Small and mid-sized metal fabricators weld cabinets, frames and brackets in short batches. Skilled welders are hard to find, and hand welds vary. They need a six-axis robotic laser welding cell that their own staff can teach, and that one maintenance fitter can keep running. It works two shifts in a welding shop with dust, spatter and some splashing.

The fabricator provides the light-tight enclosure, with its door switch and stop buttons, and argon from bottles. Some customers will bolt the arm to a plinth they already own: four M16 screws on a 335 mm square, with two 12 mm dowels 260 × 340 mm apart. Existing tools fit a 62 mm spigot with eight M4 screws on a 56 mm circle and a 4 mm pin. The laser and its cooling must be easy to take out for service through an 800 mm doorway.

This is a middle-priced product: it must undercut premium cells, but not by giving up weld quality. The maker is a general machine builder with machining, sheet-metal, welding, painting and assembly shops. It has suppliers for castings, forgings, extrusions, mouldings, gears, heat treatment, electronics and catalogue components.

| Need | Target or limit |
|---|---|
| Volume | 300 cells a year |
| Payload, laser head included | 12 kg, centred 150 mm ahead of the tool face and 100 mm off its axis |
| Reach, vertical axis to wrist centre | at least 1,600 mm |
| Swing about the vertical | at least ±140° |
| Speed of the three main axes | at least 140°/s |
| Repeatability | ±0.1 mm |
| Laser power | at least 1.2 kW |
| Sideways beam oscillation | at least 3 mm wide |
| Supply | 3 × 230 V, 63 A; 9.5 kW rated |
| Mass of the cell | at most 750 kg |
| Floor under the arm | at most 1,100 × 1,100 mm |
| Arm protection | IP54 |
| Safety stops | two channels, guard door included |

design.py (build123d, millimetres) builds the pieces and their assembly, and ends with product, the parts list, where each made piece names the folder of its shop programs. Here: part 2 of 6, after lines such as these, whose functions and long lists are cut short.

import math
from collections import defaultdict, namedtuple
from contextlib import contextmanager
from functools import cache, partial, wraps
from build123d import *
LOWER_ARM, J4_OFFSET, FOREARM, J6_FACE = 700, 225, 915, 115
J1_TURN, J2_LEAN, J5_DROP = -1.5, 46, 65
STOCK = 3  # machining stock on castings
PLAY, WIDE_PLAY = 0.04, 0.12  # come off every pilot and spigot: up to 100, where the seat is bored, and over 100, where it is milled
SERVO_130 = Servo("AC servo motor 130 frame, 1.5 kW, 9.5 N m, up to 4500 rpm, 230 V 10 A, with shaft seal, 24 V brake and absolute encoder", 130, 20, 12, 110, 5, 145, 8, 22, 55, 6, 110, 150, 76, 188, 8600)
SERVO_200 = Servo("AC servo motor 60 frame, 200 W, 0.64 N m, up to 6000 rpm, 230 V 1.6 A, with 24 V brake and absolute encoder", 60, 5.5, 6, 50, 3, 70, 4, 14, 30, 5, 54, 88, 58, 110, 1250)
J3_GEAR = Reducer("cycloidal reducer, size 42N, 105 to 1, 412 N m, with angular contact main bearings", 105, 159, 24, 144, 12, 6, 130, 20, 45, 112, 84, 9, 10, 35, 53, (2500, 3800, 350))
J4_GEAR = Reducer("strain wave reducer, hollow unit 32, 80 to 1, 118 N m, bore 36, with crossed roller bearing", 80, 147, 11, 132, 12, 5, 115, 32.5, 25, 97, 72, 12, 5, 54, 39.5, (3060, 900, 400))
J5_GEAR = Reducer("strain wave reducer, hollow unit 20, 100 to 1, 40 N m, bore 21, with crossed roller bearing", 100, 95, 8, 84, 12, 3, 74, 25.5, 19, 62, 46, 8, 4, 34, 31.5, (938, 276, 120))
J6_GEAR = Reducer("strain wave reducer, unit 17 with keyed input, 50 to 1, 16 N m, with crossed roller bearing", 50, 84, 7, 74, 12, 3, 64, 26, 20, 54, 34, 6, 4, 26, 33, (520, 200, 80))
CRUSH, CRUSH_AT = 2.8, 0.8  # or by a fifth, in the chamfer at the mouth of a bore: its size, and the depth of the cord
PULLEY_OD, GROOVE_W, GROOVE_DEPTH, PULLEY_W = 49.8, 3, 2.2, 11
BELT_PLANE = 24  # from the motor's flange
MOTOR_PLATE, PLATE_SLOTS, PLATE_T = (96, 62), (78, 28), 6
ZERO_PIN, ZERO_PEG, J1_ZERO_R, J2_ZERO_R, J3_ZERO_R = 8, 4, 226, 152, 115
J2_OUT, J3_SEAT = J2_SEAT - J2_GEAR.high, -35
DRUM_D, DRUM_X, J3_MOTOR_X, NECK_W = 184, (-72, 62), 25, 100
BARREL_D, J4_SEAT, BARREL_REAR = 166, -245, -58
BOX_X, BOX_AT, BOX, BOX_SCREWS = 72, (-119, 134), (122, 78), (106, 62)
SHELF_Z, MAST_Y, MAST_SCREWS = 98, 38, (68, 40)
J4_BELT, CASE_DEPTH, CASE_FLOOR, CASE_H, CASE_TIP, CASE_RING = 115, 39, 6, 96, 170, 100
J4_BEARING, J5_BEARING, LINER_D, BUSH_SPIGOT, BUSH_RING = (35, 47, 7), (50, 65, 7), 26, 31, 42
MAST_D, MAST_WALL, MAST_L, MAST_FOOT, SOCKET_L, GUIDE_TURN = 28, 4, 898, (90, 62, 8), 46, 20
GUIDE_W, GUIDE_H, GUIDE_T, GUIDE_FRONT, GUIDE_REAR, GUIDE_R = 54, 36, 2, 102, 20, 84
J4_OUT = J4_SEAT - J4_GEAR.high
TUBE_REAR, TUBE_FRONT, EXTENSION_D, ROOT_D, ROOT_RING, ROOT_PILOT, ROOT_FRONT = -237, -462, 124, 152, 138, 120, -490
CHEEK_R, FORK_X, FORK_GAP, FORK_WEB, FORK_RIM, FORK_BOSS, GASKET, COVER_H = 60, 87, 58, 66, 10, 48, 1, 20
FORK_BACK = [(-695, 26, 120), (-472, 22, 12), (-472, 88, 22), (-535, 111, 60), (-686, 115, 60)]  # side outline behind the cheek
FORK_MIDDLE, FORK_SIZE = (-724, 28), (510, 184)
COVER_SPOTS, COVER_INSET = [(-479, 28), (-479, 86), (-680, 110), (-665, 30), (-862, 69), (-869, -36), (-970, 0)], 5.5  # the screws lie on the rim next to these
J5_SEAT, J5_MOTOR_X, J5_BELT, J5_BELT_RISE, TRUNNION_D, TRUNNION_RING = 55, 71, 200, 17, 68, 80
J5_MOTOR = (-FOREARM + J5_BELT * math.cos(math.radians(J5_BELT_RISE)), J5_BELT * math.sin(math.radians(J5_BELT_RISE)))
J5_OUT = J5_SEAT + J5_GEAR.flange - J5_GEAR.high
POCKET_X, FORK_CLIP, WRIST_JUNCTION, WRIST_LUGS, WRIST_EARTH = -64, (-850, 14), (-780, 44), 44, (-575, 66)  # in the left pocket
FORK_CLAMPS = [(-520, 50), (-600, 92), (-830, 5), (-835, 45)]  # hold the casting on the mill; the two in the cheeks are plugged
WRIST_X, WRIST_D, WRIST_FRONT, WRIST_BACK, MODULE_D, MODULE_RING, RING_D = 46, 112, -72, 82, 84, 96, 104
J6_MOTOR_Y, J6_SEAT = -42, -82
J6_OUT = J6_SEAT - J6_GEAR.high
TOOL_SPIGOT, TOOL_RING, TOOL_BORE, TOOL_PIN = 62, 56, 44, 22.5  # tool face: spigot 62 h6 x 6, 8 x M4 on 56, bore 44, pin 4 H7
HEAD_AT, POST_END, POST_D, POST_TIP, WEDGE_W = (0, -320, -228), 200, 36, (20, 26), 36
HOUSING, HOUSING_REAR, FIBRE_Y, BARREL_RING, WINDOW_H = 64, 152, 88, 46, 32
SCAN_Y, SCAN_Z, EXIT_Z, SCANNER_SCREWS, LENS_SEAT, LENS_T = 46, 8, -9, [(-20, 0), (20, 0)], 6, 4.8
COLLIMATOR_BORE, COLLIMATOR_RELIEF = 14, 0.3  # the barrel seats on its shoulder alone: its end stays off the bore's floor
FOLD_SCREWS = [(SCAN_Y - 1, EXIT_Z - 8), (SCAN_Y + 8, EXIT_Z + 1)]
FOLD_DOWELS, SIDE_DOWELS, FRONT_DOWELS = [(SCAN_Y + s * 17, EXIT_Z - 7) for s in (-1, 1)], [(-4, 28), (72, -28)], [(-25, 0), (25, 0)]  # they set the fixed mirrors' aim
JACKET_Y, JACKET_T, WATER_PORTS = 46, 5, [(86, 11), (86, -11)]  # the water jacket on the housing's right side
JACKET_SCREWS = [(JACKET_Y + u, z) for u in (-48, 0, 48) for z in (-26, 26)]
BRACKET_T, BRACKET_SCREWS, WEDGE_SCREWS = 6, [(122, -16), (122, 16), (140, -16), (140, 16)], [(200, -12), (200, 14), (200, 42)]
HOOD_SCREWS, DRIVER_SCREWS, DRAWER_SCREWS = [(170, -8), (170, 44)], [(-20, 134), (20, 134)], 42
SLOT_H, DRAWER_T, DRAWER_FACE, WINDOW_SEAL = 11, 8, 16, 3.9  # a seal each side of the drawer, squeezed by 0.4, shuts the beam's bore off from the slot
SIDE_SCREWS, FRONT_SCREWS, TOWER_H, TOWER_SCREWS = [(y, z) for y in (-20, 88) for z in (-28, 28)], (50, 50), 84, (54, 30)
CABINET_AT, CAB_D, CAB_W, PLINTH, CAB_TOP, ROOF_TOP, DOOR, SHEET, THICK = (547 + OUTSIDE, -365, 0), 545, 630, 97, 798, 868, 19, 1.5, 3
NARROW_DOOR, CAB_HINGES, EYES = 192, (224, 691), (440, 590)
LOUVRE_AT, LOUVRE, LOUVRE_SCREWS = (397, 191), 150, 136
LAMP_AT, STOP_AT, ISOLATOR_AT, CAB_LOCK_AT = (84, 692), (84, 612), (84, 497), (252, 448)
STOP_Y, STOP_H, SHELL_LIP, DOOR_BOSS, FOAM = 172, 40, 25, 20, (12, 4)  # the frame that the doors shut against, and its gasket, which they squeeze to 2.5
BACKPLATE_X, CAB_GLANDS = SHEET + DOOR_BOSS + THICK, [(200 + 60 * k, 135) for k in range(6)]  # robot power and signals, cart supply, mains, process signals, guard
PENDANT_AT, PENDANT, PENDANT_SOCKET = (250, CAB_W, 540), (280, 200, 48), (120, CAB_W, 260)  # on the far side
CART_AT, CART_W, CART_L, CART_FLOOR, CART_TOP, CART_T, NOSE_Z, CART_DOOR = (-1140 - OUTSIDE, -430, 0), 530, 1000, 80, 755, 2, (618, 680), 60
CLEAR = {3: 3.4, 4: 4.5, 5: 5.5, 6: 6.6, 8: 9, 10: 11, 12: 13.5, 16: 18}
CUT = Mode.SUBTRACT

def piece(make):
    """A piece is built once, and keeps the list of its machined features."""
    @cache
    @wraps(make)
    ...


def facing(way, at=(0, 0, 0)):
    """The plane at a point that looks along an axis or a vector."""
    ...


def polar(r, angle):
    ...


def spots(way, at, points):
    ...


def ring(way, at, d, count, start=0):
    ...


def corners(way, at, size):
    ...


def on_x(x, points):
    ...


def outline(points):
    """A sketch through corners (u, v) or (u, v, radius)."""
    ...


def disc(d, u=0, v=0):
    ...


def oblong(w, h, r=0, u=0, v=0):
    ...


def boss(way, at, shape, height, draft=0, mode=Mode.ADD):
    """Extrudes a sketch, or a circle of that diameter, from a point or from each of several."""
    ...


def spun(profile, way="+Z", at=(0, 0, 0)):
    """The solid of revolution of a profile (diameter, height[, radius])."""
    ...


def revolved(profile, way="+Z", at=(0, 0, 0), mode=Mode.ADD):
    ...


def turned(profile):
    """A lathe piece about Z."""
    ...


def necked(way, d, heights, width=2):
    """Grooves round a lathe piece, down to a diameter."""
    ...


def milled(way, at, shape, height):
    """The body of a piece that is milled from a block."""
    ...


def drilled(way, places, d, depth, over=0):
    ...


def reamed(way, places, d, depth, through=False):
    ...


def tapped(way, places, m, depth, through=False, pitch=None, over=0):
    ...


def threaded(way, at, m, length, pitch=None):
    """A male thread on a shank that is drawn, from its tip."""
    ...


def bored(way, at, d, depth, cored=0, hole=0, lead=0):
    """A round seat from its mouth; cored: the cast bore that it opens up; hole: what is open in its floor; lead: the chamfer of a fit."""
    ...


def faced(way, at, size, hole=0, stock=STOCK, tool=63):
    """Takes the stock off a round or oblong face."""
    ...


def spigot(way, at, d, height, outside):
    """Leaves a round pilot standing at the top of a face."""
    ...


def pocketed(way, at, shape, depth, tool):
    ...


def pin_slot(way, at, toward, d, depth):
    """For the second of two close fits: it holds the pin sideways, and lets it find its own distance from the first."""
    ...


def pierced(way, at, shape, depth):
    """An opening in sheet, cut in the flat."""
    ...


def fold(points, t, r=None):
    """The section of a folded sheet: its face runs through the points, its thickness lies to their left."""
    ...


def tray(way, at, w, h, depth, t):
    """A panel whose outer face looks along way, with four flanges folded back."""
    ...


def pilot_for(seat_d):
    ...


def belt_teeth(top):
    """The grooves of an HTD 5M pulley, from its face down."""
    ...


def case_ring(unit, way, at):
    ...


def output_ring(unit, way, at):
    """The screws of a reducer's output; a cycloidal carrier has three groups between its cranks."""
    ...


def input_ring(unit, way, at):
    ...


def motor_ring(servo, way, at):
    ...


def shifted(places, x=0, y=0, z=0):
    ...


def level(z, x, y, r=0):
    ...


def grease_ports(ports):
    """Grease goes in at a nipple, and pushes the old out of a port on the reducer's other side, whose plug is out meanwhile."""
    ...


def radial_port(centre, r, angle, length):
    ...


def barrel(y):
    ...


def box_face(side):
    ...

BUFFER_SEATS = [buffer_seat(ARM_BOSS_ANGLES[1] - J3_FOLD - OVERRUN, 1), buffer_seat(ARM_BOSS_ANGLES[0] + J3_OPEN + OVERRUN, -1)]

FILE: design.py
@cache
def elbow_body():
    with BuildPart() as neck:
        boss("+X", (-NECK_W / 2, 0, 0), outline([(-66, -56), (-150, 52, 200), (-205, 108, 60), (-230, 175), (-62, 175), (-62, 90), (0, 0)]), NECK_W)
        fillet(neck.faces().filter_by(Axis.X).edges().filter_by(lambda e: e.center().Y < -100 and e.center().Z < 170), 9)
    with BuildPart() as body:
        add(neck.part)
        revolved([(0, J4_SEAT - STOCK), (148, J4_SEAT - STOCK), (149, J4_SEAT + 13), (BARREL_D, J4_SEAT + 13, 3), (BARREL_D, BARREL_REAR + STOCK), (0, BARREL_REAR + STOCK)], "+Y", barrel(0))
        fillet(body.edges(Select.NEW), 6)
        revolved([(0, DRUM_X[0] - STOCK), (DRUM_D - 2, DRUM_X[0] - STOCK), (DRUM_D + 1, 0), (DRUM_D - 1, DRUM_X[1], 3), (0, DRUM_X[1])], "+X")
        boss("+X", (-BOX_X - STOCK, *BOX_AT), oblong(BOX[0] + 2, BOX[1] + 2, 6), 2 * (BOX_X + STOCK))  # junction box
        boss("+X", (-NECK_W / 2 + 2, 0, 0), outline([(-66, 60), (60, 55), (MAST_Y + 36, SHELF_Z - 14, 3), (MAST_Y + 36, SHELF_Z + STOCK), (MAST_Y - 33, SHELF_Z + STOCK), (MAST_Y - 36, SHELF_Z - 2), (-66, SHELF_Z - 2)]), NECK_W - 4)  # shelf for the mast
        boss("+X", (-22, 0, -J3_ZERO_R), oblong(34, 50, 4, 0, 11), 24)  # zero hole lug
        loft([level(36, (NECK_W / 2 - 4, NECK_W / 2 + 3), (-126, -76)), level(BOX_AT[1] - BOX[1] / 2, (NECK_W / 2 - 4, 61), (-166, -60))])  # web under the junction box
        for (way, at), wide in zip(BUFFER_SEATS, (24, 16)):  # stop lugs
            lug = Plane(at, Vector(0, *at[1:]) - Vector(way) * Vector(at).dot(Vector(way)), (1, 0, 0)).offset(-8)
            back = -lug.y_dir.dot(Vector(way))
            extrude(lug * outline([(-30, 0), (11, 0, 2), (11, 24 * back, 4), (-46, 56 * back)]), wide)
        boss("+Z", [(0, y, J4_OFFSET + BARREL_D / 2 - 8) for y in (-150, -90)], oblong(44, 24, 6), 14, draft=5)  # accessory pads
    return body.part


@cache
def elbow_room():
    with BuildPart() as room:
        boss("+X", (-NECK_W / 2 + 8, 0, 0), outline([(-97, 28, 6), (-139, 63, 60), (-191, 116, 40), (-212, 180), (-72, 180), (-72, 72, 6)]), NECK_W - 16)
        boss("+X", (-BOX_X - STOCK, BOX_AT[0], BOX_AT[1] - 2), oblong(BOX[0] - 34, BOX[1] - 26, 8), 2 * (BOX_X + STOCK))
        revolved([(0, J4_SEAT - STOCK), (J4_GEAR.body - 2 * STOCK, J4_SEAT - STOCK), (J4_GEAR.body - 2 * STOCK, J4_SEAT + 26), (BARREL_D - 16, J4_SEAT + 30, 6),
                  (BARREL_D - 16, BARREL_REAR - 14, 8), (41, BARREL_REAR - 14), (41, BARREL_REAR + STOCK), (0, BARREL_REAR + STOCK)], "+Y", barrel(0))
        revolved([(0, DRUM_X[0] - STOCK), (158, DRUM_X[0] - STOCK), (158, J3_SEAT - STOCK), (J3_GEAR.body - 2 * STOCK, J3_SEAT - STOCK), (J3_GEAR.body - 2 * STOCK, 5, 6),
                  (42, 5), (42, J3_MOTOR_X + STOCK), (171, J3_MOTOR_X + STOCK), (172, DRUM_X[1]), (0, DRUM_X[1])], "+X")
    return room.part


ELBOW_GREASE, ELBOW_VENT = ("+Y", (-4, DRUM_D / 2, 12), 36), radial_port((-4, 0, 0), DRUM_D / 2 + 0.5, -45, 36)


@piece
def make_elbow_housing():
    with BuildPart() as elbow:
        add(elbow_body())
        add(elbow_room(), mode=CUT)
        reamed("-X", [(-22, 0, -J3_ZERO_R)], ZERO_PIN, 24, through=True)
        reamed("+Z", [(0, J4_SEAT + 21, J4_OFFSET + BARREL_D / 2)], ZERO_PEG, 5)
        for way, at in BUFFER_SEATS:
            tapped(way, [at], 6, 12)
        tapped("+Z", [(x, y, J4_OFFSET + BARREL_D / 2 + 6) for x in (-11, 11) for y in (-150, -90)], 6, 8)
        grease_ports([ELBOW_GREASE, ELBOW_VENT])
        faced("-X", (DRUM_X[0], 0, 0), DRUM_D + 2, hole=154, tool=20)
        bored("-X", (DRUM_X[0], 0, 0), 164, J3_SEAT - DRUM_X[0], cored=158, hole=124)
        bored("-X", (J3_SEAT, 0, 0), J3_GEAR.body, J3_GEAR.depth + 1, cored=124, hole=124, lead=1)
        tapped("-X", case_ring(J3_GEAR, "-X", (J3_SEAT, 0, 0)), 6, 13)
        bored("+X", (J3_MOTOR_X + STOCK, 0, 0), 169, STOCK, hole=42)
        bored("+X", (J3_MOTOR_X, 0, 0), SERVO_130.pilot, 6, hole=42, lead=0.5)
        bored("+X", (J3_MOTOR_X - 6, 0, 0), 52, 9, hole=42, lead=0.5)  # lip seal
        tapped("+X", motor_ring(SERVO_130, "+X", (J3_MOTOR_X, 0, 0)), 8, 15)
        for way, side in (("+X", 1), ("-X", -1)):
            faced(way, box_face(side), (BOX[0] + 8, BOX[1] + 8), tool=20)
            tapped(way, corners(way, box_face(side), BOX_SCREWS), 4, 10)
        faced("-Y", barrel(J4_SEAT), 152, hole=105)
        bored("-Y", barrel(J4_SEAT), J4_GEAR.body, J4_GEAR.depth + 1, cored=109, hole=115, lead=0.5)
        tapped("-Y", case_ring(J4_GEAR, "-Y", barrel(J4_SEAT)), 5, 11)
        faced("+Y", barrel(BARREL_REAR), BARREL_D + 2, tool=20)
        bored("+Y", barrel(BARREL_REAR), J4_BEARING[1], J4_BEARING[2] + 1.5, cored=41, hole=41, lead=0.3)  # the outer ring floats: the reducer alone locates the shaft
        tapped("+Y", ring("+Y", barrel(BARREL_REAR), CASE_RING, 4, 45), 6, 14, through=True)
        faced("+Z", (0, MAST_Y, SHELF_Z), (NECK_W + 8, 84), tool=20)
        tapped("+Z", corners("+Z", (0, MAST_Y, SHELF_Z), MAST_SCREWS), 6, 10)
    return elbow.part


LEAD_HOLES, TERMINAL_SCREWS = [(-31, 11), (31, 11)], [(-27, -14), (27, -14)]
GROMMET_HOLE, GROMMET_SKIN, BUSH_H = 20, 0.8, 10  # each lead pierces the skin, which closes round it


@piece
def make_elbow_cover(inlet):
    """Closes the junction box: the left one takes the conduit, the right one lets out the motor and spare leads."""
    with BuildPart() as cover:
        boss("+Z", (0, 0, 0), oblong(*BOX, 5), THICK)
        pierced("+Z", corners("+Z", (0, 0, THICK), BOX_SCREWS), CLEAR[4], THICK)
        if inlet:
            pierced("+Z", (0, 0, THICK), GLAND_HOLE, THICK)
        else:
            pierced("+Z", spots("+Z", (0, 0, THICK), LEAD_HOLES), GROMMET_HOLE, THICK)
            tapped("+Z", spots("+Z", (0, 0, THICK), TERMINAL_SCREWS), 3, THICK, through=True)
    return cover.part


def case_outline(inset=0):
    """Round behind the barrel, with an arm to the motor."""
    with BuildSketch() as shape:
        Circle(BARREL_D / 2 - 1 - inset)
        with Locations((CASE_TIP / 2, 0)):
            RectangleRounded(CASE_TIP - 2 * inset, CASE_H - 2 * inset, 18 - inset)
        fillet([v for v in shape.vertices() if abs(math.hypot(v.X, v.Y) - (BARREL_D / 2 - 1 - inset)) < 0.01 and v.X > 20 and abs(v.Y) > 10], 14 + inset)
    return shape.face()


LID_RING = [polar(76, a) for a in (75, 135, 225, 285)] + [(150, -42), (150, 42)]


def plate_screws(way, at, angle=0):
    u, v = Vector(polar(1, angle)), Vector(polar(1, angle + 90))
    return spots(way, at, [u * (a * PLATE_SLOTS[0] / 2) + v * (b * PLATE_SLOTS[1] / 2) for a in (-1, 1) for b in (-1, 1)])


@piece
def make_belt_case():
    with BuildPart() as case:
        milled("+Z", (0, 0, 0), case_outline(), CASE_DEPTH)
        pocketed("+Z", (0, 0, CASE_DEPTH), disc(140), CASE_DEPTH - CASE_FLOOR, 16)
        pocketed("+Z", (0, 0, CASE_DEPTH), oblong(130, 72, 9, CASE_TIP - 69), CASE_DEPTH - CASE_FLOOR, 16)
        bored("+Z", (0, 0, CASE_FLOOR), 56, CASE_FLOOR)
        pocketed("+Z", (J4_BELT, 0, CASE_FLOOR), oblong(66, 62, 5.5), CASE_FLOOR, 10)
        drilled("+Z", ring("+Z", (0, 0, CASE_FLOOR), CASE_RING, 4, 45), CLEAR[6], CASE_FLOOR)
        tapped("+Z", plate_screws("+Z", (J4_BELT, 0, CASE_FLOOR)), 4, CASE_FLOOR, through=True)
        tapped("+Z", spots("+Z", (0, 0, CASE_DEPTH), LID_RING), 4, 10)
    return case.part


@piece
def make_belt_lid():
    with BuildPart() as lid:
        boss("+Z", (0, 0, 0), case_outline(), THICK)
        pierced("+Z", spots("+Z", (0, 0, THICK), LID_RING), CLEAR[4], THICK)
        pierced("+Z", (0, 0, THICK), BUSH_SPIGOT + 1, THICK)
        tapped("+Z", ring("+Z", (0, 0, THICK), BUSH_RING, 3, 60), 3, THICK, through=True)
    return lid.part


@piece
def make_motor_plate():  # its slots tighten the belt
    with BuildPart() as plate:
        boss("+Z", (0, 0, 0), oblong(*MOTOR_PLATE, 8), PLATE_T)
        pierced("+Z", (0, 0, PLATE_T), SERVO_200.pilot + 0.3, PLATE_T)
        pierced("+Z", plate_screws("+Z", (0, 0, PLATE_T)), oblong(7, CLEAR[4], CLEAR[4] / 2), PLATE_T)
        tapped("+Z", motor_ring(SERVO_200, "+Z", (0, 0, PLATE_T)), 4, PLATE_T, through=True)
    return plate.part


J4_INPUT = J4_SEAT + J4_GEAR.reach
J4_BELT_Y = BARREL_REAR + CASE_FLOOR + BELT_PLANE
J4_PULLEY_L, J4_PULLEY_SCREW, J4_FLAT = J4_BELT_Y + PULLEY_W / 2 - BARREL_REAR, 15, 1


@piece
def make_j4_shaft():
    journal, shoulder_z, end = J4_BEARING[0] - 0.01, BARREL_REAR - J4_BEARING[2] - J4_INPUT, J4_BELT_Y + PULLEY_W / 2 - J4_INPUT
    pulley_seat = J4_BEARING[0] - PLAY
    with BuildPart() as shaft:
        turned([(J4_GEAR.inlet + 0.6, -2), (60, -2), (60, 6), (37, 6), (37, shoulder_z), (journal, shoulder_z), (journal, shoulder_z + J4_BEARING[2]),
                (pulley_seat, shoulder_z + J4_BEARING[2] + 1), (pulley_seat, end - 0.5), (pulley_seat - 1, end), (29, end), (29, 0), (J4_GEAR.inlet, 0), (J4_GEAR.inlet, -1.7)])
        drilled("-Z", input_ring(J4_GEAR, "-Z", (0, 0, 0)), CLEAR[4], 6)
        for way in ("-X", "-Y"):  # flats for the pulley's set screws
            pocketed(way, tuple(facing(way, (0, 0, end - J4_PULLEY_L + J4_PULLEY_SCREW)).offset(J4_BEARING[0] / 2).origin), oblong(24, 9, 4.2), J4_FLAT, 8)
    return shaft.part


@piece
def make_j4_pulley():
    bore, teeth = J4_BEARING[0], J4_PULLEY_L - PULLEY_W
    with BuildPart() as pulley:
        turned([(bore + 0.6, 0), (39, 0), (39, 3), (45, 3), (45, teeth), (PULLEY_OD, teeth), (PULLEY_OD, J4_PULLEY_L), (bore, J4_PULLEY_L), (bore, 0.3)])
        belt_teeth(J4_PULLEY_L)
        for way in ("+X", "+Y"):
            tapped(way, [tuple(facing(way, (0, 0, J4_PULLEY_SCREW)).offset(22.5).origin)], 5, 5.5, through=True)
    return pulley.part


J4_WEB = 12  # the extension tube's end wall, under its screws
LID_Y = BARREL_REAR + CASE_DEPTH + THICK
LINER_L, LINER_SEAT, LINER_BORE = LID_Y + 4 - J4_OUT, 24, 20


@piece
def make_liner():  # keeps the wrist cable off the spinning shaft; pressed into the extension tube up to its shoulder
    seat_d, low = LINER_SEAT + 0.06, -J4_WEB - STOCK
    with BuildPart() as liner:
        turned([(LINER_BORE + 1.6, low), (seat_d - 1, low), (seat_d, low + 0.5), (seat_d, 0), (LINER_D, 0), (LINER_D, LINER_L - 0.5), (LINER_D - 1, LINER_L), (LINER_BORE, LINER_L), (LINER_BORE, low + 2)])
    return liner.part


@piece
def make_liner_bush():  # bears the liner's free end, and holds the grommet that shuts it round the wrist cable
    with BuildPart() as bush:
        turned([(LINER_D + 1, -4.5), (BUSH_SPIGOT, -4.5), (BUSH_SPIGOT, 0), (50, 0), (50, 5), (34, 5), (34, BUSH_H), (GROMMET_HOLE, BUSH_H), (GROMMET_HOLE, BUSH_H - THICK),
                (LINER_D + 0.2, BUSH_H - THICK), (LINER_D + 0.2, -4)])
        drilled("+Z", ring("+Z", (0, 0, 5), BUSH_RING, 3, 60), CLEAR[3], 5)
    return bush.part


# ================================================================ mast
@piece
def make_mast():
    with BuildPart() as mast:
        boss("+Z", (0, 0, 0), disc(MAST_D) - disc(MAST_D - 2 * MAST_WALL), MAST_L - MAST_FOOT[2])
    return mast.part


@piece
def make_mast_foot():
    with BuildPart() as foot:
        boss("+Z", (0, 0, 0), oblong(*MAST_FOOT[:2], 5), MAST_FOOT[2])
        pierced("+Z", corners("+Z", (0, 0, MAST_FOOT[2]), MAST_SCREWS), CLEAR[6], MAST_FOOT[2])
    return foot.part


@piece
def make_guide_socket():
    with BuildPart() as socket:
        boss("-Z", (0, 0, 0), disc(MAST_D + 10) - disc(MAST_D + 0.4), SOCKET_L)
        tapped("+X", [(MAST_D / 2 + 5, 0, 12 - SOCKET_L)], 6, 5.5, through=True)
    return socket.part


def guide_section(low, high):
    """The guide seen from the side, between two heights above its underside."""
    r = GUIDE_R
    return outline([(-GUIDE_FRONT, low), (GUIDE_REAR + r + low, low, r + low), (GUIDE_REAR + r + low, -r - 12), (GUIDE_REAR + r + high, -r - 12),
                    (GUIDE_REAR + r + high, high, r + high), (-GUIDE_FRONT, high)])


@piece
def make_guide_floor():
    with BuildPart() as floor:
        boss("+X", (-GUIDE_W / 2, 0, 0), guide_section(0, GUIDE_T), GUIDE_W)
    return floor.part


@piece
def make_guide_cheek():
    with BuildPart() as cheek:
        boss("+X", (0, 0, 0), guide_section(0, GUIDE_H), GUIDE_T)
    return cheek.part


# ================================================================ forearm
@cache
def extension_body():
    with BuildPart() as body:
        revolved([(0, TUBE_REAR + STOCK), (BARREL_D, TUBE_REAR + STOCK), (BARREL_D - 1, J4_OUT - 4, 10), (EXTENSION_D + 4, J4_OUT - 34, 30), (EXTENSION_D, TUBE_FRONT + 40),
                  (EXTENSION_D, TUBE_FRONT + 17, 2), (ROOT_D - 3, TUBE_FRONT + 17), (ROOT_D - 3, TUBE_FRONT - 3 - STOCK), (0, TUBE_FRONT - 3 - STOCK)], "+Y")
        rib = Plane.YZ * outline([(J4_OUT - 6, 50), (J4_OUT - 6, 79), (TUBE_FRONT + 50, 65), (TUBE_FRONT + 30, 58), (TUBE_FRONT + 30, 50)])
        extrude([Rot(0, 90 * k, 0) * rib for k in range(4)], 5, both=True)
    return body.part


@cache
def extension_room():  # the wall thickens toward the web, where the risers stand, and so feeds the ribs
    return spun([(0, TUBE_REAR + STOCK), (148, TUBE_REAR + STOCK), (148, J4_OUT + 3 + STOCK), (20, J4_OUT + 3 + STOCK), (20, J4_OUT - J4_WEB - STOCK), (EXTENSION_D - 20, J4_OUT - J4_WEB - STOCK, 5),
                 (EXTENSION_D - 14, TUBE_FRONT + 16, 6), (EXTENSION_D - 24, TUBE_FRONT + 10), (EXTENSION_D - 24, TUBE_FRONT - 3 - STOCK), (0, TUBE_FRONT - 3 - STOCK)], "+Y")


@piece
def make_extension_tube():
    with BuildPart() as tube:
        add(extension_body())
        add(extension_room(), mode=CUT)
        faced("+Y", (0, TUBE_REAR, 0), BARREL_D + 2, hole=144, tool=20)
        bored("+Y", (0, TUBE_REAR, 0), 153, TUBE_REAR - J4_OUT - 3, cored=148, hole=20)
        bored("+Y", (0, J4_OUT + 3, 0), J4_GEAR.out, 3, hole=20, lead=0.5)
        bored("+Y", (0, J4_OUT, 0), LINER_SEAT, J4_WEB + STOCK, cored=20, hole=27, lead=0.3)
        drilled("+Y", output_ring(J4_GEAR, "+Y", (0, J4_OUT, 0)), CLEAR[5], J4_WEB + STOCK)
        bored("-Y", output_ring(J4_GEAR, "-Y", (0, J4_OUT - J4_WEB - STOCK, 0)), 16, STOCK)  # spot faces
        reamed("+Z", [(0, TUBE_REAR - 8, BARREL_D / 2)], ZERO_PEG, 7, through=True)
        faced("-Y", (0, TUBE_FRONT - 3, 0), ROOT_D, hole=96, tool=20)
        spigot("-Y", (0, TUBE_FRONT - 3, 0), pilot_for(ROOT_PILOT), 3, ROOT_D)
        drilled("-Y", ring("-Y", (0, TUBE_FRONT, 0), ROOT_RING, 8, 22.5), CLEAR[5], 17)
        reamed("-Y", [(0, TUBE_FRONT, ROOT_RING / 2)], 4, 6)
    return tube.part


def fork_outline(inset=0):
    """The forearm from the side: a hump that falls to the round cheek."""
    def tangent(point, side):
        reach = Vector(point[0] + FOREARM, point[1])
        return math.degrees(math.atan2(reach.Y, reach.X) + side * math.acos(CHEEK_R / reach.length))
    top, bottom = tangent(FORK_BACK[-1], 1), tangent(FORK_BACK[0], -1) + 360
    step = (bottom - top) / 2
    nose = [polar(CHEEK_R / math.cos(math.radians(step / 2)), top + step * k) for k in (0.5, 1.5)]
    face = outline(FORK_BACK + [(y - FOREARM, z, CHEEK_R) for y, z in nose])
    return Face(face.outer_wire().offset_2d(-inset)) if inset else face


COVER_SCREWS = [tuple(fork_outline(COVER_INSET).outer_wire().closest_points(Vertex(*p, 0))[0])[:2] for p in COVER_SPOTS]


def wrist_axis(x):
    return x, -FOREARM, 0


@cache
def fork_body():
    with BuildPart() as keel:
        boss("+X", (-62, 0, 0), outline([(ROOT_FRONT + 10, -38), (-660, -12, 400), (-790, 2), (-790, 50), (ROOT_FRONT + 10, 50)]), 124)
        fillet(keel.faces().filter_by(Axis.X).edges().filter_by(lambda e: e.center().Z < 0), 6)
    with BuildPart() as body:
        boss("+X", (-FORK_X - STOCK, 0, 0), fork_outline(), 2 * (FORK_X + STOCK))
        add(keel.part)
        for side in (-1, 1):  # ribs from the keel to the root
            loft([facing("-Y", (0, y, z)) * outline([(side * 58, -7), (side * x, -2), (side * x, 3), (side * 58, high)]) for y, z, x, high in ((-630, -6, 63, 8), (ROOT_FRONT + 12, -25, 70, 30))])
        boss("+X", (-FORK_GAP, 0, 0), oblong(330, 330, 112, -FOREARM - 47), 2 * FORK_GAP, mode=CUT)  # room for the wrist
        for side in (-1, 1):
            revolved([(0, side * FORK_BOSS), (102, side * FORK_BOSS, 2), (108, side * (FORK_GAP + 2)), (0, side * (FORK_GAP + 2))], "+X", wrist_axis(0))
        revolved([(0, TUBE_FRONT + STOCK), (ROOT_D, TUBE_FRONT + STOCK), (ROOT_D, ROOT_FRONT + 4, 8), (ROOT_D - 30, ROOT_FRONT - 3), (0, ROOT_FRONT - 3)], "+Y")
    return body.part


@cache
def fork_room():
    with BuildPart() as room:
        boss("+X", (FORK_WEB, 0, 0), fork_outline(FORK_RIM), FORK_X + STOCK - FORK_WEB)
        boss("+X", (FORK_WEB - 1, *J5_MOTOR), Rot(0, 0, J5_BELT_RISE) * oblong(100, 90), J5_MOTOR_X + STOCK - FORK_WEB + 1, mode=CUT)  # pad for the motor plate
        boss("+X", (-FORK_X - STOCK, 0, 0), fork_outline(FORK_RIM), FORK_X + STOCK + POCKET_X)
        hollow = outline([(-500, -25, 6), (-500, 86, 8), (-540, 102, 40), (-686, 106, 50), (-787, 82, 8), (-787, -4, 4), (-760, 8, 20), (-660, -3, 300)])
        boss("+X", (-55, 0, 0), hollow, 111)
        boss("+X", (-FORK_WEB - 4, -680, 64), Rot(0, 0, 8) * oblong(130, 46, 18), 20)  # hand hole to the left pocket
        boss("+X", (50, *J5_MOTOR), Rot(0, 0, J5_BELT_RISE) * oblong(67, 63, 4), 30)  # window for the motor
        boss("-Y", (0, TUBE_FRONT + STOCK, 0), 100, 18)
        boss("-Y", (0, TUBE_FRONT - 10, 10), oblong(84, 58, 26), 40)
        revolved([(0, 40), (J5_GEAR.body - 2 * STOCK, 40), (J5_GEAR.body - 2 * STOCK, J5_SEAT + STOCK), (91, J5_SEAT + STOCK), (91, FORK_WEB + 2), (0, FORK_WEB + 2)], "+X", wrist_axis(0))
        boss("-X", wrist_axis(-40), TRUNNION_D - 2 * STOCK, 30)
    return room.part


TRUNNION_X = POCKET_X + 2


@piece
def make_fork():
    with BuildPart() as fork:
        add(fork_body())
        add(fork_room(), mode=CUT)
        drilled("+X", on_x(FORK_WEB, FORK_CLAMPS), 6.6, 2 * FORK_WEB)
        for way, side in (("+X", 1), ("-X", -1)):
            faced(way, (side * FORK_X, *FORK_MIDDLE), FORK_SIZE)
            tapped(way, on_x(side * FORK_X, COVER_SCREWS), 4, 11)
        pocketed("+X", (FORK_X, *J5_MOTOR), Rot(0, 0, J5_BELT_RISE) * oblong(104, 63, 8), FORK_X - J5_MOTOR_X, 12)
        tapped("+X", plate_screws("+X", (J5_MOTOR_X, *J5_MOTOR), J5_BELT_RISE), 4, J5_MOTOR_X - 56, through=True)
        bored("+X", wrist_axis(FORK_WEB), 97, FORK_WEB - J5_SEAT, cored=91, hole=68)
        bored("+X", wrist_axis(J5_SEAT), J5_GEAR.body, J5_SEAT - FORK_BOSS, cored=68, hole=74, lead=0.5)
        tapped("+X", case_ring(J5_GEAR, "+X", wrist_axis(J5_SEAT)), 3, J5_SEAT - FORK_BOSS, through=True)
        bored("-X", wrist_axis(TRUNNION_X - 2), 94, 2, hole=62)
        bored("-X", wrist_axis(TRUNNION_X), TRUNNION_D, -FORK_BOSS - TRUNNION_X, cored=62, hole=68, lead=0.5)
        tapped("-X", ring("-X", wrist_axis(TRUNNION_X), TRUNNION_RING, 4, 45), 4, -FORK_BOSS - TRUNNION_X, through=True)
        tapped("-X", on_x(POCKET_X, [FORK_CLIP]), 4, -FORK_GAP - POCKET_X, through=True)
        tapped("-X", spots("-X", (POCKET_X, *WRIST_JUNCTION), [(0, s * WRIST_LUGS / 2) for s in (-1, 1)]), 4, 9, through=True)
        tapped("-X", on_x(POCKET_X, [WRIST_EARTH]), 5, 9, through=True)
        faced("+Y", (0, TUBE_FRONT, 0), ROOT_D + 2, hole=96, tool=20)
        bored("+Y", (0, TUBE_FRONT, 0), ROOT_PILOT, 4, hole=100, lead=0.5)
        tapped("+Y", ring("+Y", (0, TUBE_FRONT, 0), ROOT_RING, 8, 22.5), 5, 11)
        reamed("+Y", [(0, TUBE_FRONT, ROOT_RING / 2)], 4, 6)
        reamed("+Z", [(-FORK_BOSS - 5, -FOREARM, 53)], ZERO_PEG, 6)
    return fork.part


COVER_PARTING, COVER_GRIP = COVER_H - 4, 9
PULLEY_RELIEF = (62, 1.5)


@cache
def cover_casting(side):
    with BuildPart() as hollow:
        boss("+X", (-STOCK, 0, 0), fork_outline(FORK_RIM - 3), COVER_PARTING + STOCK - 1, draft=2)
        boss("-X", on_x(COVER_PARTING, COVER_SCREWS), 13, COVER_PARTING + STOCK, draft=2, mode=CUT)
    with BuildPart() as cover:
        extrude(-(facing("+X", (COVER_PARTING, 0, 0)) * fork_outline()), COVER_PARTING + STOCK, taper=1)
        boss("+X", (COVER_PARTING, 0, 0), fork_outline(), COVER_H - COVER_PARTING, draft=45)
        add(hollow.part, mode=CUT)
    return cover.part if side > 0 else cover.part.mirror(Plane.YZ)


@piece
def make_fork_cover(side):
    outer, inner = ("+X", "-X")[::side]
    with BuildPart() as cover:
        add(cover_casting(side))
        faced(inner, (0, *FORK_MIDDLE), FORK_SIZE)
        if side > 0:  # keeps the cast floor off the flange of J5's motor pulley
            bored(inner, (COVER_PARTING - 1, *J5_MOTOR), *PULLEY_RELIEF)
        drilled(inner, on_x(0, COVER_SCREWS), CLEAR[4], COVER_GRIP + 1)
        bored(outer, on_x(side * COVER_H, COVER_SCREWS), 8, COVER_H - COVER_GRIP)
    return cover.part


@piece
def make_fork_gasket():
    with BuildPart() as gasket:
        boss("+X", (0, 0, 0), fork_outline() - fork_outline(FORK_RIM), GASKET)
        pierced("+X", on_x(GASKET, COVER_SCREWS), CLEAR[4], GASKET)
    return gasket.part


J5_INPUT = J5_SEAT + J5_GEAR.flange + J5_GEAR.reach
J5_PULLEY_X, J5_PULLEY_WEB = J5_MOTOR_X + BELT_PLANE - PULLEY_W / 2, 3.5


@piece
def make_j5_pulley():
    floor = J5_INPUT - J5_PULLEY_X
    with BuildPart() as pulley:
        turned([(J5_GEAR.inlet + 0.6, 0), (PULLEY_OD, 0), (PULLEY_OD, PULLEY_W), (36, PULLEY_W), (36, floor + J5_PULLEY_WEB), (18, floor + J5_PULLEY_WEB), (18, floor),
                (J5_GEAR.inlet, floor), (J5_GEAR.inlet, 0.3)])
        belt_teeth(PULLEY_W)
        drilled("+Z", input_ring(J5_GEAR, "+Z", (0, 0, floor + J5_PULLEY_WEB)), CLEAR[3], J5_PULLEY_WEB)
    return pulley.part

@piece
def make_trunnion():  # carries the wrist's left side and leads its cable in
    pilot, journal, neck, shoulder_z = TRUNNION_D - PLAY, J5_BEARING[0] + 0.01, -FORK_BOSS - TRUNNION_X, -WRIST_X - TRUNNION_X
    end = shoulder_z + J5_BEARING[2]
    with BuildPart() as trunnion:
        turned([(42, -5), (90, -5), (90, 0), (pilot, 0), (pilot, neck - 0.5), (pilot - 1, neck), (54, neck), (54, shoulder_z), (journal, shoulder_z), (journal, end - 0.5),
                (journal - 1, end), (40, end), (40, -4)])
        drilled("-Z", ring("-Z", (0, 0, -5), TRUNNION_RING, 4, 45), CLEAR[4], 5)
    return trunnion.part


# ================================================================ wrist
@cache
def wrist_body_outside():
    across = lambda y, w, h, r: facing("+Y", (0, y, 0)) * oblong(w, h, r)
    with BuildPart() as cap:  # over the J6 encoder
        boss("+Y", (0, 30, 0), oblong(76, 76, 12), WRIST_BACK - 30, draft=2)
        fillet(cap.faces().sort_by(Axis.Y)[-1].edges(), 8)
    with BuildPart() as body:
        loft([across(-58, 96, 106, 42), across(-34, 88, 104, 26), across(10, 84, 104, 18), across(52, 82, 88, 16)])
        add(cap.part)
        boss("+X", (-20, 0, 0), outline([(-52, 40), (-52, 51), (-44, 56, 4), (24, 56, 30), (62, 47, 6), (64, 30), (0, 30)]), 40)  # rib over the J6 lead
        revolved([(0, WRIST_FRONT - STOCK), (WRIST_D, WRIST_FRONT - STOCK), (WRIST_D, -60, 6), (84, -46), (0, -46)], "+Y")
        revolved([(0, -WRIST_X - STOCK), (97, -WRIST_X - STOCK), (100, 0), (97, WRIST_X + STOCK), (0, WRIST_X + STOCK)], "+X")
    return body.part


@cache
def wrist_room():
    with BuildPart() as room:
        boss("+Y", (0, J6_MOTOR_Y - 4, 0), oblong(65, 65, 6), WRIST_BACK - 6 - J6_MOTOR_Y + 4)
        boss("+Y", (0, WRIST_FRONT - STOCK, 0), MODULE_D - 5, J6_MOTOR_Y - WRIST_FRONT + STOCK)
        boss("-X", (-20, 0, 0), 60, WRIST_X + STOCK - 20)
        boss("+X", (20, 0, 0), 26, WRIST_X + STOCK - 20)
        boss("+Y", (0, J6_MOTOR_Y - 4, 35), oblong(22, 16, 4), 92)  # way for the motor's plug
        boss("+Y", (-16, -12, 33), oblong(40, 18, 6), 24)  # and for its lead, round to the trunnion
    return room.part


WRIST_SCREW_X = 37.5


@piece
def make_wrist_body():
    with BuildPart() as wrist:
        add(wrist_body_outside())
        add(wrist_room(), mode=CUT)
        faced("+X", (WRIST_X, 0, 0), 100, hole=24, tool=20)
        bored("+X", (WRIST_X, 0, 0), J5_GEAR.out, WRIST_X - J5_OUT, hole=26, lead=0.5)
        drilled("+X", output_ring(J5_GEAR, "+X", (J5_OUT, 0, 0)), CLEAR[4], J5_OUT - 32.5)
        faced("-X", (-WRIST_X, 0, 0), 100, hole=58, tool=20)
        bored("-X", (-WRIST_X, 0, 0), J5_BEARING[1], J5_BEARING[2] + 8, cored=60, hole=60, lead=0.3)  # the outer ring floats: the reducer alone locates the wrist
        reamed("+Z", [(5 - WRIST_X, 0, 49.5)], ZERO_PEG, 6)
        bored("-X", (32.5, 0, 0), 55, WRIST_SCREW_X - 32.5, hole=26)
        faced("-Y", (0, WRIST_FRONT, 0), WRIST_D + 2, hole=76, tool=20)
        bored("-Y", (0, WRIST_FRONT, 0), MODULE_D, J6_MOTOR_Y + 1 - WRIST_FRONT, cored=79, hole=60, lead=CRUSH)
        tapped("-Y", ring("-Y", (0, WRIST_FRONT, 0), MODULE_RING, 6, 30), 4, 9)
    return wrist.part


RING_FACE = J6_MOTOR_Y - J6_SEAT + J6_GEAR.flange
RING_SEAT = J6_MOTOR_Y - WRIST_FRONT


@piece
def make_wrist_ring():
    """Joins the J6 motor and reducer, and goes into the wrist body with them; z = 0 is the motor's face."""
    pilot, seat = MODULE_D - PLAY, J6_MOTOR_Y - J6_SEAT
    with BuildPart() as holder:
        turned([(SERVO_200.pilot + 1, 0), (pilot - 1, 0), (pilot, 0.5), (pilot, RING_SEAT), (RING_D, RING_SEAT), (RING_D, RING_FACE - 1), (RING_D - 2, RING_FACE), (85, RING_FACE), (85, seat),
                (J6_GEAR.body + 1, seat), (J6_GEAR.body, seat - 0.5), (J6_GEAR.body, 13), (SERVO_200.pilot, 13), (SERVO_200.pilot, 0.5)])
        tapped("-Z", motor_ring(SERVO_200, "-Z", (0, 0, 0)), 4, 8)
        tapped("+Z", case_ring(J6_GEAR, "+Z", (0, 0, seat)), 3, 8)
        drilled("+Z", ring("+Z", (0, 0, RING_FACE), MODULE_RING, 6, 30), CLEAR[4], RING_FACE - RING_SEAT)
        bored("+Z", ring("+Z", (0, 0, RING_FACE), MODULE_RING, 6, 30), 9, 8)
        reamed("-X", [(-RING_D / 2, 0, RING_FACE - 5)], ZERO_PEG, 5)
    return holder.part


FLANGE_FACE, FLUTES = J6_FACE + J6_OUT, 10


@piece
def make_tool_flange():
    """z = 0 is the reducer's output face."""
    pilot = TOOL_SPIGOT - 0.01
    with BuildPart() as flange:
        turned([(66, -8.5), (82, -8.5), (82, FLANGE_FACE - 6), (pilot, FLANGE_FACE - 6), (pilot, FLANGE_FACE - 0.3), (pilot - 0.6, FLANGE_FACE), (TOOL_BORE, FLANGE_FACE), (TOOL_BORE, 5),
                (16, 5), (16, 0), (J6_GEAR.out, 0), (J6_GEAR.out, -1.7), (J6_GEAR.out + 0.6, -2), (66, -2)])
        drilled("+Z", output_ring(J6_GEAR, "+Z", (0, 0, 5)), CLEAR[4], 5)
        tapped("+Z", ring("+Z", (0, 0, FLANGE_FACE), TOOL_RING, 8), 4, 8)
        reamed("+Z", ring("+Z", (0, 0, FLANGE_FACE), TOOL_RING, 1, TOOL_PIN), 4, 6)
        reamed("-X", [(-41, 0, 0)], ZERO_PEG, 5)
        for k in range(FLUTES):
            pocketed("+Z", (0, 0, FLANGE_FACE - 6), Rot(0, 0, 360 * (k + 0.5) / FLUTES) * oblong(14, 9, 4.2, 46), 11, 8)
    return flange.part


# ================================================================ laser head
ADAPTER_T, HALF = 10, HOUSING / 2
TOOL_WAY = (0, *polar(-1, J5_DROP))  # the flange's axis in the head's frame
POST_FOOT = Vector(TOOL_WAY) * POST_END - Vector(HEAD_AT)
POST_PIN = 19  # a cross pin takes torque and pull, a set screw the play
POST_SCREW_AT, POST_PIN_AT = [tuple(POST_FOOT + Vector(TOOL_WAY) * s)[1:] for s in (8, POST_PIN)]


@piece
def make_head_adapter():
    """z = 0 is the tool face."""
    post, tip = POST_END - J6_FACE, POST_TIP[0] - PLAY
    with BuildPart() as adapter:
        turned([(TOOL_SPIGOT + 0.6, -5.5), (86, -5.5), (86, ADAPTER_T - 1), (84, ADAPTER_T), (POST_D, ADAPTER_T), (POST_D, post), (tip, post), (tip, post + POST_TIP[1] - 1),
                (tip - 2, post + POST_TIP[1]), (0, post + POST_TIP[1]), (0, 0), (TOOL_SPIGOT, 0), (TOOL_SPIGOT, -5.2)])
        drilled("+Z", ring("+Z", (0, 0, ADAPTER_T), TOOL_RING, 8), CLEAR[4], ADAPTER_T)
        pin_slot("-Z", (*polar(TOOL_RING / 2, TOOL_PIN), 0), (0, 0, 0), 4, 5.5)
        reamed("+X", [(POST_TIP[0] / 2, 0, post + POST_PIN)], 6, POST_TIP[0], through=True)
    return adapter.part


@piece
def make_head_wedge():
    along = Vector(0, TOOL_WAY[2], -TOOL_WAY[1]) * 20
    front, rear = tuple(POST_FOOT + along)[1:], tuple(POST_FOOT - along)[1:]
    with BuildPart() as wedge:
        milled("+X", (-WEDGE_W / 2, 0, 0), outline([(186, -24, 2), (226, -24, 4), (*rear, 1), (*front, 1), (186, front[1], 2)]), WEDGE_W)
        tapped("+X", on_x(WEDGE_W / 2, WEDGE_SCREWS), 5, 12)
        reamed("-X", on_x(-WEDGE_W / 2, [POST_PIN_AT]), 6, WEDGE_W, through=True)
        reamed(tuple(-v for v in TOOL_WAY), [tuple(POST_FOOT)], POST_TIP[0], POST_TIP[1] + 1)
        tapped("-X", on_x(-WEDGE_W / 2, [POST_SCREW_AT]), 6, 8.6, through=True)
    return wedge.part


@piece
def make_head_bracket():
    side = HALF + BRACKET_T
    with BuildPart() as bracket:
        milled("-X", (side, 0, 0), oblong(102, 84, 4, -163, 16), side - WEDGE_W / 2)
        pocketed("-X", (WEDGE_W / 2, 0, 0), oblong(66, 110, 9, -HOUSING_REAR + 32, 16), HALF - WEDGE_W / 2, 16)
        drilled("+X", on_x(side, BRACKET_SCREWS), CLEAR[5], BRACKET_T)
        drilled("+X", on_x(side, WEDGE_SCREWS), CLEAR[5], side - WEDGE_W / 2)
        tapped("+X", on_x(side, HOOD_SCREWS), 4, 8)
    return bracket.part


@piece
def make_mirror_housing():
    with BuildPart() as housing:
        milled("-X", (HALF, 0, 0), oblong(HOUSING_REAR + HALF, HOUSING, 1, (HALF - HOUSING_REAR) / 2), HOUSING)
        pocketed("-X", (-HALF, 0, 0), oblong(132, 48, 8.5, -42), HOUSING - 8, 16)
        tapped("-X", on_x(-HALF, SIDE_SCREWS), 3, 7)
        tapped("+X", on_x(HALF, BRACKET_SCREWS), 5, 11)
        tapped("+Z", [(0, 0, HALF)], 24, 8, through=True, pitch=1.5)
        drilled("+Z", [(0, SCAN_Y, HALF)], 24, 8)
        tapped("+Z", spots("+Z", (0, SCAN_Y, HALF), SCANNER_SCREWS), 3, 8, through=True)
        drilled("+Z", [(0, FIBRE_Y, HALF)], 25, 8)
        tower = corners("+Z", (0, FIBRE_Y, HALF), TOWER_SCREWS)
        tapped("+Z", tower[:2], 4, 10.5, through=True)
        tapped("+Z", tower[2:], 4, 8)
        tapped("+Z", [(x, y, HALF) for x, y in DRIVER_SCREWS], 4, 9)
        drilled("-Z", [(0, 0, -HALF)], 25, 8)
        nozzle = ring("-Z", (0, 0, -HALF), BARREL_RING, 4, 45)
        tapped("-Z", nozzle[:2], 4, 9, through=True)  # these come out in the pocket's round corner
        tapped("-Z", nozzle[2:], 4, 8, through=True)
        bored("-Y", (0, -HALF, EXIT_Z), 36, 11)
        tapped("-Y", corners("-Y", (0, -HALF, 0), FRONT_SCREWS), 3, 6)
        for way, (first, second) in (("-Y", spots("-Y", (0, -HALF, 0), FRONT_DOWELS)), ("-X", on_x(-HALF, SIDE_DOWELS))):
            reamed(way, [first], 3, 4.5)
            pin_slot(way, second, first, 3, 4.5)
        end, z = WATER_PORTS[0][0] + 5, WATER_PORTS[0][1]
        leg = [(6, z + 5, 9), (end, z + 5, 4.5), (end, z - 5, 4.5), (16, z - 5, 3)]
        pocketed("+X", (HALF, 0, 0), outline(leg + [(y, -v, r) for y, v, r in leg[::-1]]), 4, 8)  # water channel
        tapped("+X", on_x(HALF, JACKET_SCREWS), 3, 7.5)
    return housing.part


def jacket_plate(t):
    boss("+X", (0, JACKET_Y, 0), oblong(112, HOUSING, 2), t)


@piece
def make_jacket_cover():
    with BuildPart() as cover:
        jacket_plate(JACKET_T)
        drilled("+X", on_x(JACKET_T, JACKET_SCREWS), CLEAR[3], JACKET_T)
        tapped("+X", on_x(JACKET_T, WATER_PORTS), 5, JACKET_T, through=True)
    return cover.part


@piece
def make_jacket_gasket():
    with BuildPart() as gasket:
        jacket_plate(GASKET)
        pierced("+X", on_x(GASKET, JACKET_SCREWS), CLEAR[3], GASKET)
        pierced("+X", on_x(GASKET, WATER_PORTS), 6, GASKET)
    return gasket.part


@piece
def make_housing_cover():
    with BuildPart() as cover:
        boss("-X", (0, 0, 0), oblong(148, HOUSING, 2, -42), 4)
        pierced("-X", on_x(-4, SIDE_SCREWS + FOLD_SCREWS), CLEAR[3], 4)
        pierced("-X", (-4, FIBRE_Y, SCAN_Z), 24.2, 4)
        tapped("-X", spots("-X", (-4, FIBRE_Y, SCAN_Z), SCANNER_SCREWS), 3, 4, through=True)
        reamed("-X", on_x(-4, SIDE_DOWELS + FOLD_DOWELS), 3, 4, through=True)
    return cover.part


MOUNT_SCREWS, MOUNT_DOWELS = [(s * 8, 0, EXIT_Z) for s in (-1, 1)], [(s * 8, 0, EXIT_Z + s * 8) for s in (-1, 1)]


@piece
def make_mirror_cover():
    with BuildPart() as cover:
        boss("-Y", (0, 0, 0), oblong(60, 60, 2), 4)
        pierced("-Y", corners("-Y", (0, -4, 0), FRONT_SCREWS) + shifted(MOUNT_SCREWS, y=-4), CLEAR[3], 4)
        reamed("-Y", spots("-Y", (0, -4, 0), FRONT_DOWELS) + shifted(MOUNT_DOWELS, y=-4), 3, 4, through=True)
    return cover.part


@piece
def make_collimator_block():
    with BuildPart() as tower:
        milled("+Z", (0, 0, 0), oblong(HOUSING, 46, 1), TOWER_H)
        for side in (-1, 1):
            pocketed("+Z", (side * 35, 0, TOWER_H), oblong(26, 72, 11), TOWER_H - 8, 20)
        drilled("+Z", [(0, 0, TOWER_H)], 25, TOWER_H)
        bored("+Z", (0, 0, TOWER_H), 34, COLLIMATOR_BORE, cored=25, hole=25, lead=0.5)
        drilled("-Z", corners("-Z", (0, 0, 0), TOWER_SCREWS), CLEAR[4], 8)
        tapped("+Y", [(0, 23, TOWER_H - 7)], 4, 6.3, through=True)
    return tower.part


COLLIMATOR_L = 53


@piece
def make_collimator_barrel():
    end, seat = COLLIMATOR_RELIEF - COLLIMATOR_BORE, LENS_SEAT - COLLIMATOR_BORE
    with BuildPart() as tube:
        turned([(28.1, end), (33, end), (34 - PLAY, end + 0.5), (34 - PLAY, 0), (42, 0), (42, COLLIMATOR_L), (22.5, COLLIMATOR_L), (22.5, seat), (28.1, seat)])
        tapped("+Z", [(0, 0, COLLIMATOR_L)], 24, 14, pitch=1.5)
    return tube.part


@piece
def make_window_block():
    with BuildPart() as holder:
        milled("-Z", (0, 0, 0), oblong(54, 54, 3), WINDOW_H)
        drilled("-Z", [(0, 0, -WINDOW_H)], 16, WINDOW_H)
        bored("+Z", (0, 0, 0), 28.1, LENS_SEAT, cored=16, hole=16)  # focusing lens
        drilled("-Z", ring("-Z", (0, 0, -WINDOW_H), BARREL_RING, 4, 45), CLEAR[4], WINDOW_H)
        pocketed("-Y", (0, -27, -WINDOW_H / 2), oblong(27, SLOT_H, 4.2), 39, 8)
        tapped("-Y", [(s * DRAWER_SCREWS / 2, -27, -WINDOW_H / 2) for s in (-1, 1)], 3, 5)
    return holder.part


@piece
def make_window_drawer():
    with BuildPart() as drawer:
        milled("+Z", (0, 0, -DRAWER_FACE / 2), outline([(-25, -33, 2), (25, -33, 2), (25, -27), (10.5, -27, 2.1), (10.5, 11, 3), (-10.5, 11, 3), (-10.5, -27, 2.1), (-25, -27)]), DRAWER_FACE)
        for way, side in (("+Z", 1), ("-Z", -1)):
            pocketed(way, (0, -4, side * DRAWER_FACE / 2), oblong(44, 46, 6.5), (DRAWER_FACE - DRAWER_T) / 2, 12)
        drilled("+Z", [(0, 0, DRAWER_T / 2)], 15, DRAWER_T)
        bored("+Z", (0, 0, DRAWER_T / 2), 18.1, 5, hole=15)
        bored("-Z", (0, 0, -DRAWER_T / 2), 18.1, 2, hole=15)
        drilled("-Y", [(s * DRAWER_SCREWS / 2, -33, 0) for s in (-1, 1)], CLEAR[3], 6)
    return drawer.part


BARREL_L, BARREL_GRIP, NOZZLE_L = 44, 22, 89


@piece
def make_nozzle_holder():
    """z = 0 is its upper face."""
    with BuildPart() as tube:
        turned([(28, -BARREL_L), (38, -BARREL_L), (38, -34), (55, -BARREL_GRIP - 6), (55, 0), (22, 0), (22, 16 - BARREL_L), (28, 16 - BARREL_L)])
        necked("+Z", 53, (-6, -14))
        bored("-Z", ring("-Z", (0, 0, -35), BARREL_RING, 4, 45), 8, 35 - BARREL_GRIP)
        drilled("-Z", ring("-Z", (0, 0, -BARREL_GRIP), BARREL_RING, 4, 45), CLEAR[4], BARREL_GRIP)
        tapped("+Y", [(0, 19, 6 - BARREL_L)], 4, 5.3, through=True)
    return tube.part


GAS_Z, TIP_BORE = -30, 7  # the tip passes the beam at its full swing


@piece
def make_nozzle_tube():
    with BuildPart() as tube:
        turned([(10.25, -NOZZLE_L), (27, -NOZZLE_L), (31, 6 - NOZZLE_L), (34, 0), (28 - PLAY, 0), (28 - PLAY, 14.5), (27, 15), (18, 15), (18, 20 - NOZZLE_L), (10.25, 20 - NOZZLE_L)])
        necked("-Z", 31, (-56,))
        tapped("-Z", [(0, 0, -NOZZLE_L)], 12, 20, through=True)
        tapped("+Y", [(0, 16.5, GAS_Z)], 6, 8.2, through=True)
    return tube.part


@piece
def make_nozzle_tip():
    with BuildPart() as tip:
        turned([(TIP_BORE, -20), (9, -20), (9, -12), (20, -3), (20, 0), (9.4, 0), (9.4, 3), (12, 3), (12, 11), (10, 12), (TIP_BORE, 12)])
        threaded("+Z", (0, 0, 12), 12, 9)
    return tip.part


# ================================================================ control cabinet
SHELL_D, DOOR_Z = CAB_D - SHEET - DOOR_BOSS, (PLINTH + THICK + 3, CAB_TOP - 3)
OPENING_Z, OPENING_H = sum(DOOR_Z) / 2, CAB_TOP - PLINTH - THICK
HINGE_REACH, CLINCH_HOLE, DEVICE_HOLE, GLAND_HOLE = (-13, 11), {4: 5.4, 5: 6.4}, 22.3, 25.3


@piece
def make_plinth():
    with BuildPart() as plinth:
        tray("-Y", (CAB_D / 2, 0, PLINTH / 2), CAB_D, PLINTH, 40, 2)
    return plinth.part


@piece
def make_cabinet_plate(vented):
    """Floor and ceiling; the ceiling lets the warm air into the roof."""
    with BuildPart() as plate:
        boss("+Z", (CAB_D / 2, CAB_W / 2, 0), oblong(CAB_D, CAB_W, 2), THICK)
        if vented:
            pierced("+Z", [(90 + 40 * k, CAB_W / 2, THICK) for k in range(6)], oblong(20, 400, 10), THICK)
    return plate.part


@piece
def make_cabinet_shell():
    with BuildPart() as shell:
        boss("+Z", (0, 0, PLINTH + THICK), fold([(SHELL_D, CAB_W - SHELL_LIP), (SHELL_D, CAB_W), (0, CAB_W), (0, 0), (SHELL_D, 0), (SHELL_D, SHELL_LIP)], SHEET), CAB_TOP - PLINTH - THICK)
        louvre = (LOUVRE_AT[0], 0, LOUVRE_AT[1])
        pierced("-Y", louvre, oblong(124, 124, 2), SHEET)
        pierced("-Y", corners("-Y", louvre, (LOUVRE_SCREWS, LOUVRE_SCREWS)), CLEAR[4], SHEET)
        pierced("-Y", [(SHELL_D + HINGE_REACH[0], 0, z) for z in CAB_HINGES], CLINCH_HOLE[5], CAB_W)
        pierced("-X", on_x(0, CAB_GLANDS), GLAND_HOLE, SHEET)
        pierced("+Y", PENDANT_SOCKET, GLAND_HOLE, SHEET)
    return shell.part


def cabinet_door(y0, y1, hinge_way, hinge_y):
    tray("+X", (CAB_D, (y0 + y1) / 2, sum(DOOR_Z) / 2), y1 - y0, DOOR_Z[1] - DOOR_Z[0], DOOR, SHEET)
    pierced(hinge_way, [(SHELL_D + HINGE_REACH[1], hinge_y, z) for z in CAB_HINGES], CLINCH_HOLE[5], SHEET)


@piece
def make_switch_door():
    with BuildPart() as door:
        cabinet_door(0, NARROW_DOOR, "-Y", 0)
        pierced("+X", on_x(CAB_D, [LAMP_AT, STOP_AT, ISOLATOR_AT]), DEVICE_HOLE, SHEET)
    return door.part


@piece
def make_cabinet_door():
    with BuildPart() as door:
        cabinet_door(NARROW_DOOR + 3, CAB_W, "+Y", CAB_W)
        pierced("+X", (CAB_D, *CAB_LOCK_AT), DEVICE_HOLE, SHEET)
    return door.part


ROOF_Z = CAB_TOP + THICK
ROOF_LINE = [(CAB_D, ROOF_Z), (CAB_D, ROOF_TOP - 27), (CAB_D - 27, ROOF_TOP), (27, ROOF_TOP), (0, ROOF_TOP - 27), (0, ROOF_Z)]
EYE_SPOTS = corners("+Z", (CAB_D / 2, CAB_W / 2, ROOF_TOP), EYES)


@piece
def make_roof():
    with BuildPart() as roof:
        boss("-Y", (0, CAB_W - 2, 0), fold(ROOF_LINE, 2), CAB_W - 4)
        pierced("+Z", EYE_SPOTS, 10.5, 2)
    return roof.part


@piece
def make_roof_end():
    with BuildPart() as end:
        boss("-Y", (0, 2, 0), outline([(*p, 4 * (p[1] > ROOF_Z)) for p in ROOF_LINE]), 2)
        pierced("-Y", [(42 + 10 * k, 0, ROOF_Z + 14 + 17 * row) for k in range(46) for row in range(3)], oblong(4, 14), 2)
    return end.part


CABINET_EARTHS, CART_PLATE_X, CART_ROW = [(110 + 40 * k, 182) for k in range(7)], CART_T + DOOR_BOSS + THICK, 668
MODULES = {  # width, height, depth
    "Servo drive": (66, 170, 180), "Motion controller": (220, 150, 80), "Signal module": (30, 100, 70), "Power supply": (60, 125, 115), "Safety relay": (45, 100, 115), "Contactor": (45, 80, 85),
    "Main breaker": (54, 85, 70), "Drive breaker": (54, 85, 70), "Cart breaker": (36, 85, 70), "Control breaker": (36, 85, 70), "Mains filter": (85, 110, 90), "Brake resistor": (215, 60, 30),
    "Process controller": (160, 110, 45), "Scanner supply": (40, 100, 100), "Camera supply": (24, 90, 90), "Chiller breaker": (36, 85, 70), "Source breaker": (36, 85, 70), "Terminal block": (50, 60, 45)}
Panel = namedtuple("Panel", "x y z screws places")  # a mounting plate's face and edges, its screws, and where its modules sit
CABINET_PANEL = Panel(BACKPLATE_X, (40, CAB_W - 40), (160, 755), [(y, z) for y in (52, CAB_W - 52) for z in (175, 538, 740)], {
    "Servo drive": [(105 + 84 * k, 650) for k in range(6)], "Motion controller": [(160, 435)], "Signal module": [(293, 435)], "Power supply": [(348, 435)], "Safety relay": [(412, 435)],
    "Contactor": [(475, 435), (535, 435)], "Brake resistor": [(153, 268)], "Main breaker": [(302, 268)], "Drive breaker": [(362, 268)], "Cart breaker": [(414, 268)], "Control breaker": [(458, 268)],
    "Mains filter": [(530, 268)]})
CART_PANEL = Panel(CART_PLATE_X, (325, 895), (586, 750), [(y, z) for y in (337, 883) for z in (640, 725)], {name: [(y, CART_ROW)] for name, y in (
    ("Process controller", 430), ("Power supply", 552), ("Scanner supply", 614), ("Camera supply", 658), ("Control breaker", 700), ("Chiller breaker", 742), ("Source breaker", 784), ("Terminal block", 838))})


def module_screws(panel):
    return [(y, z + s * (MODULES[name][1] / 2 + 8)) for name, places in panel.places.items() for y, z in places for s in (-1, 1)]


@piece
def make_backplate(cart):  # bare zinc, so that it earths what is screwed to it
    x, (y0, y1), (z0, z1), holes, _ = panel = CART_PANEL if cart else CABINET_PANEL
    with BuildPart() as plate:
        boss("-X", (x, (y0 + y1) / 2, (z0 + z1) / 2), oblong(y1 - y0, z1 - z0, 4), THICK)
        pierced("+X", on_x(x, holes), CLEAR[5], THICK)
        pierced("+X", on_x(x, module_screws(panel)), CLINCH_HOLE[5], THICK)
    return plate.part


@piece
def make_door_stop():  # closes the frame above and below the doors; the switch door is screwed to it from inside
    with BuildPart() as stop:
        boss("-X", (0, CAB_W / 2, 0), oblong(CAB_W - 2 * SHELL_LIP, STOP_H, 1), THICK)
        pierced("+X", (0, STOP_Y, 0), CLEAR[5], THICK)
    return stop.part


@piece
def make_door_strip():  # on the switch door: it closes the gap between the doors, and the lock catches behind it
    y, low = NARROW_DOOR - SHEET, PLINTH + THICK + STOP_H + 1
    with BuildPart() as strip:
        boss("+Z", (0, 0, low), fold([(CAB_D - 5, y), (SHELL_D, y), (SHELL_D, NARROW_DOOR + 23)], SHEET), CAB_TOP - STOP_H - 1 - low)
    return strip.part


@piece
def make_pendant_cradle():
    with BuildPart() as cradle:
        boss("+X", (-100, 0, 0), fold([(0, 90), (0, 0), (PENDANT[2] + 8, 0), (PENDANT[2] + 8, 30)], 2), 200)
    return cradle.part


# ================================================================ laser cart
FRAME_Y = CART_DOOR + 2
DOOR_PLAN = lambda depth: [(0, depth), (0, 24), (24, 0), (CART_W - 24, 0), (CART_W, 24), (CART_W, depth)]
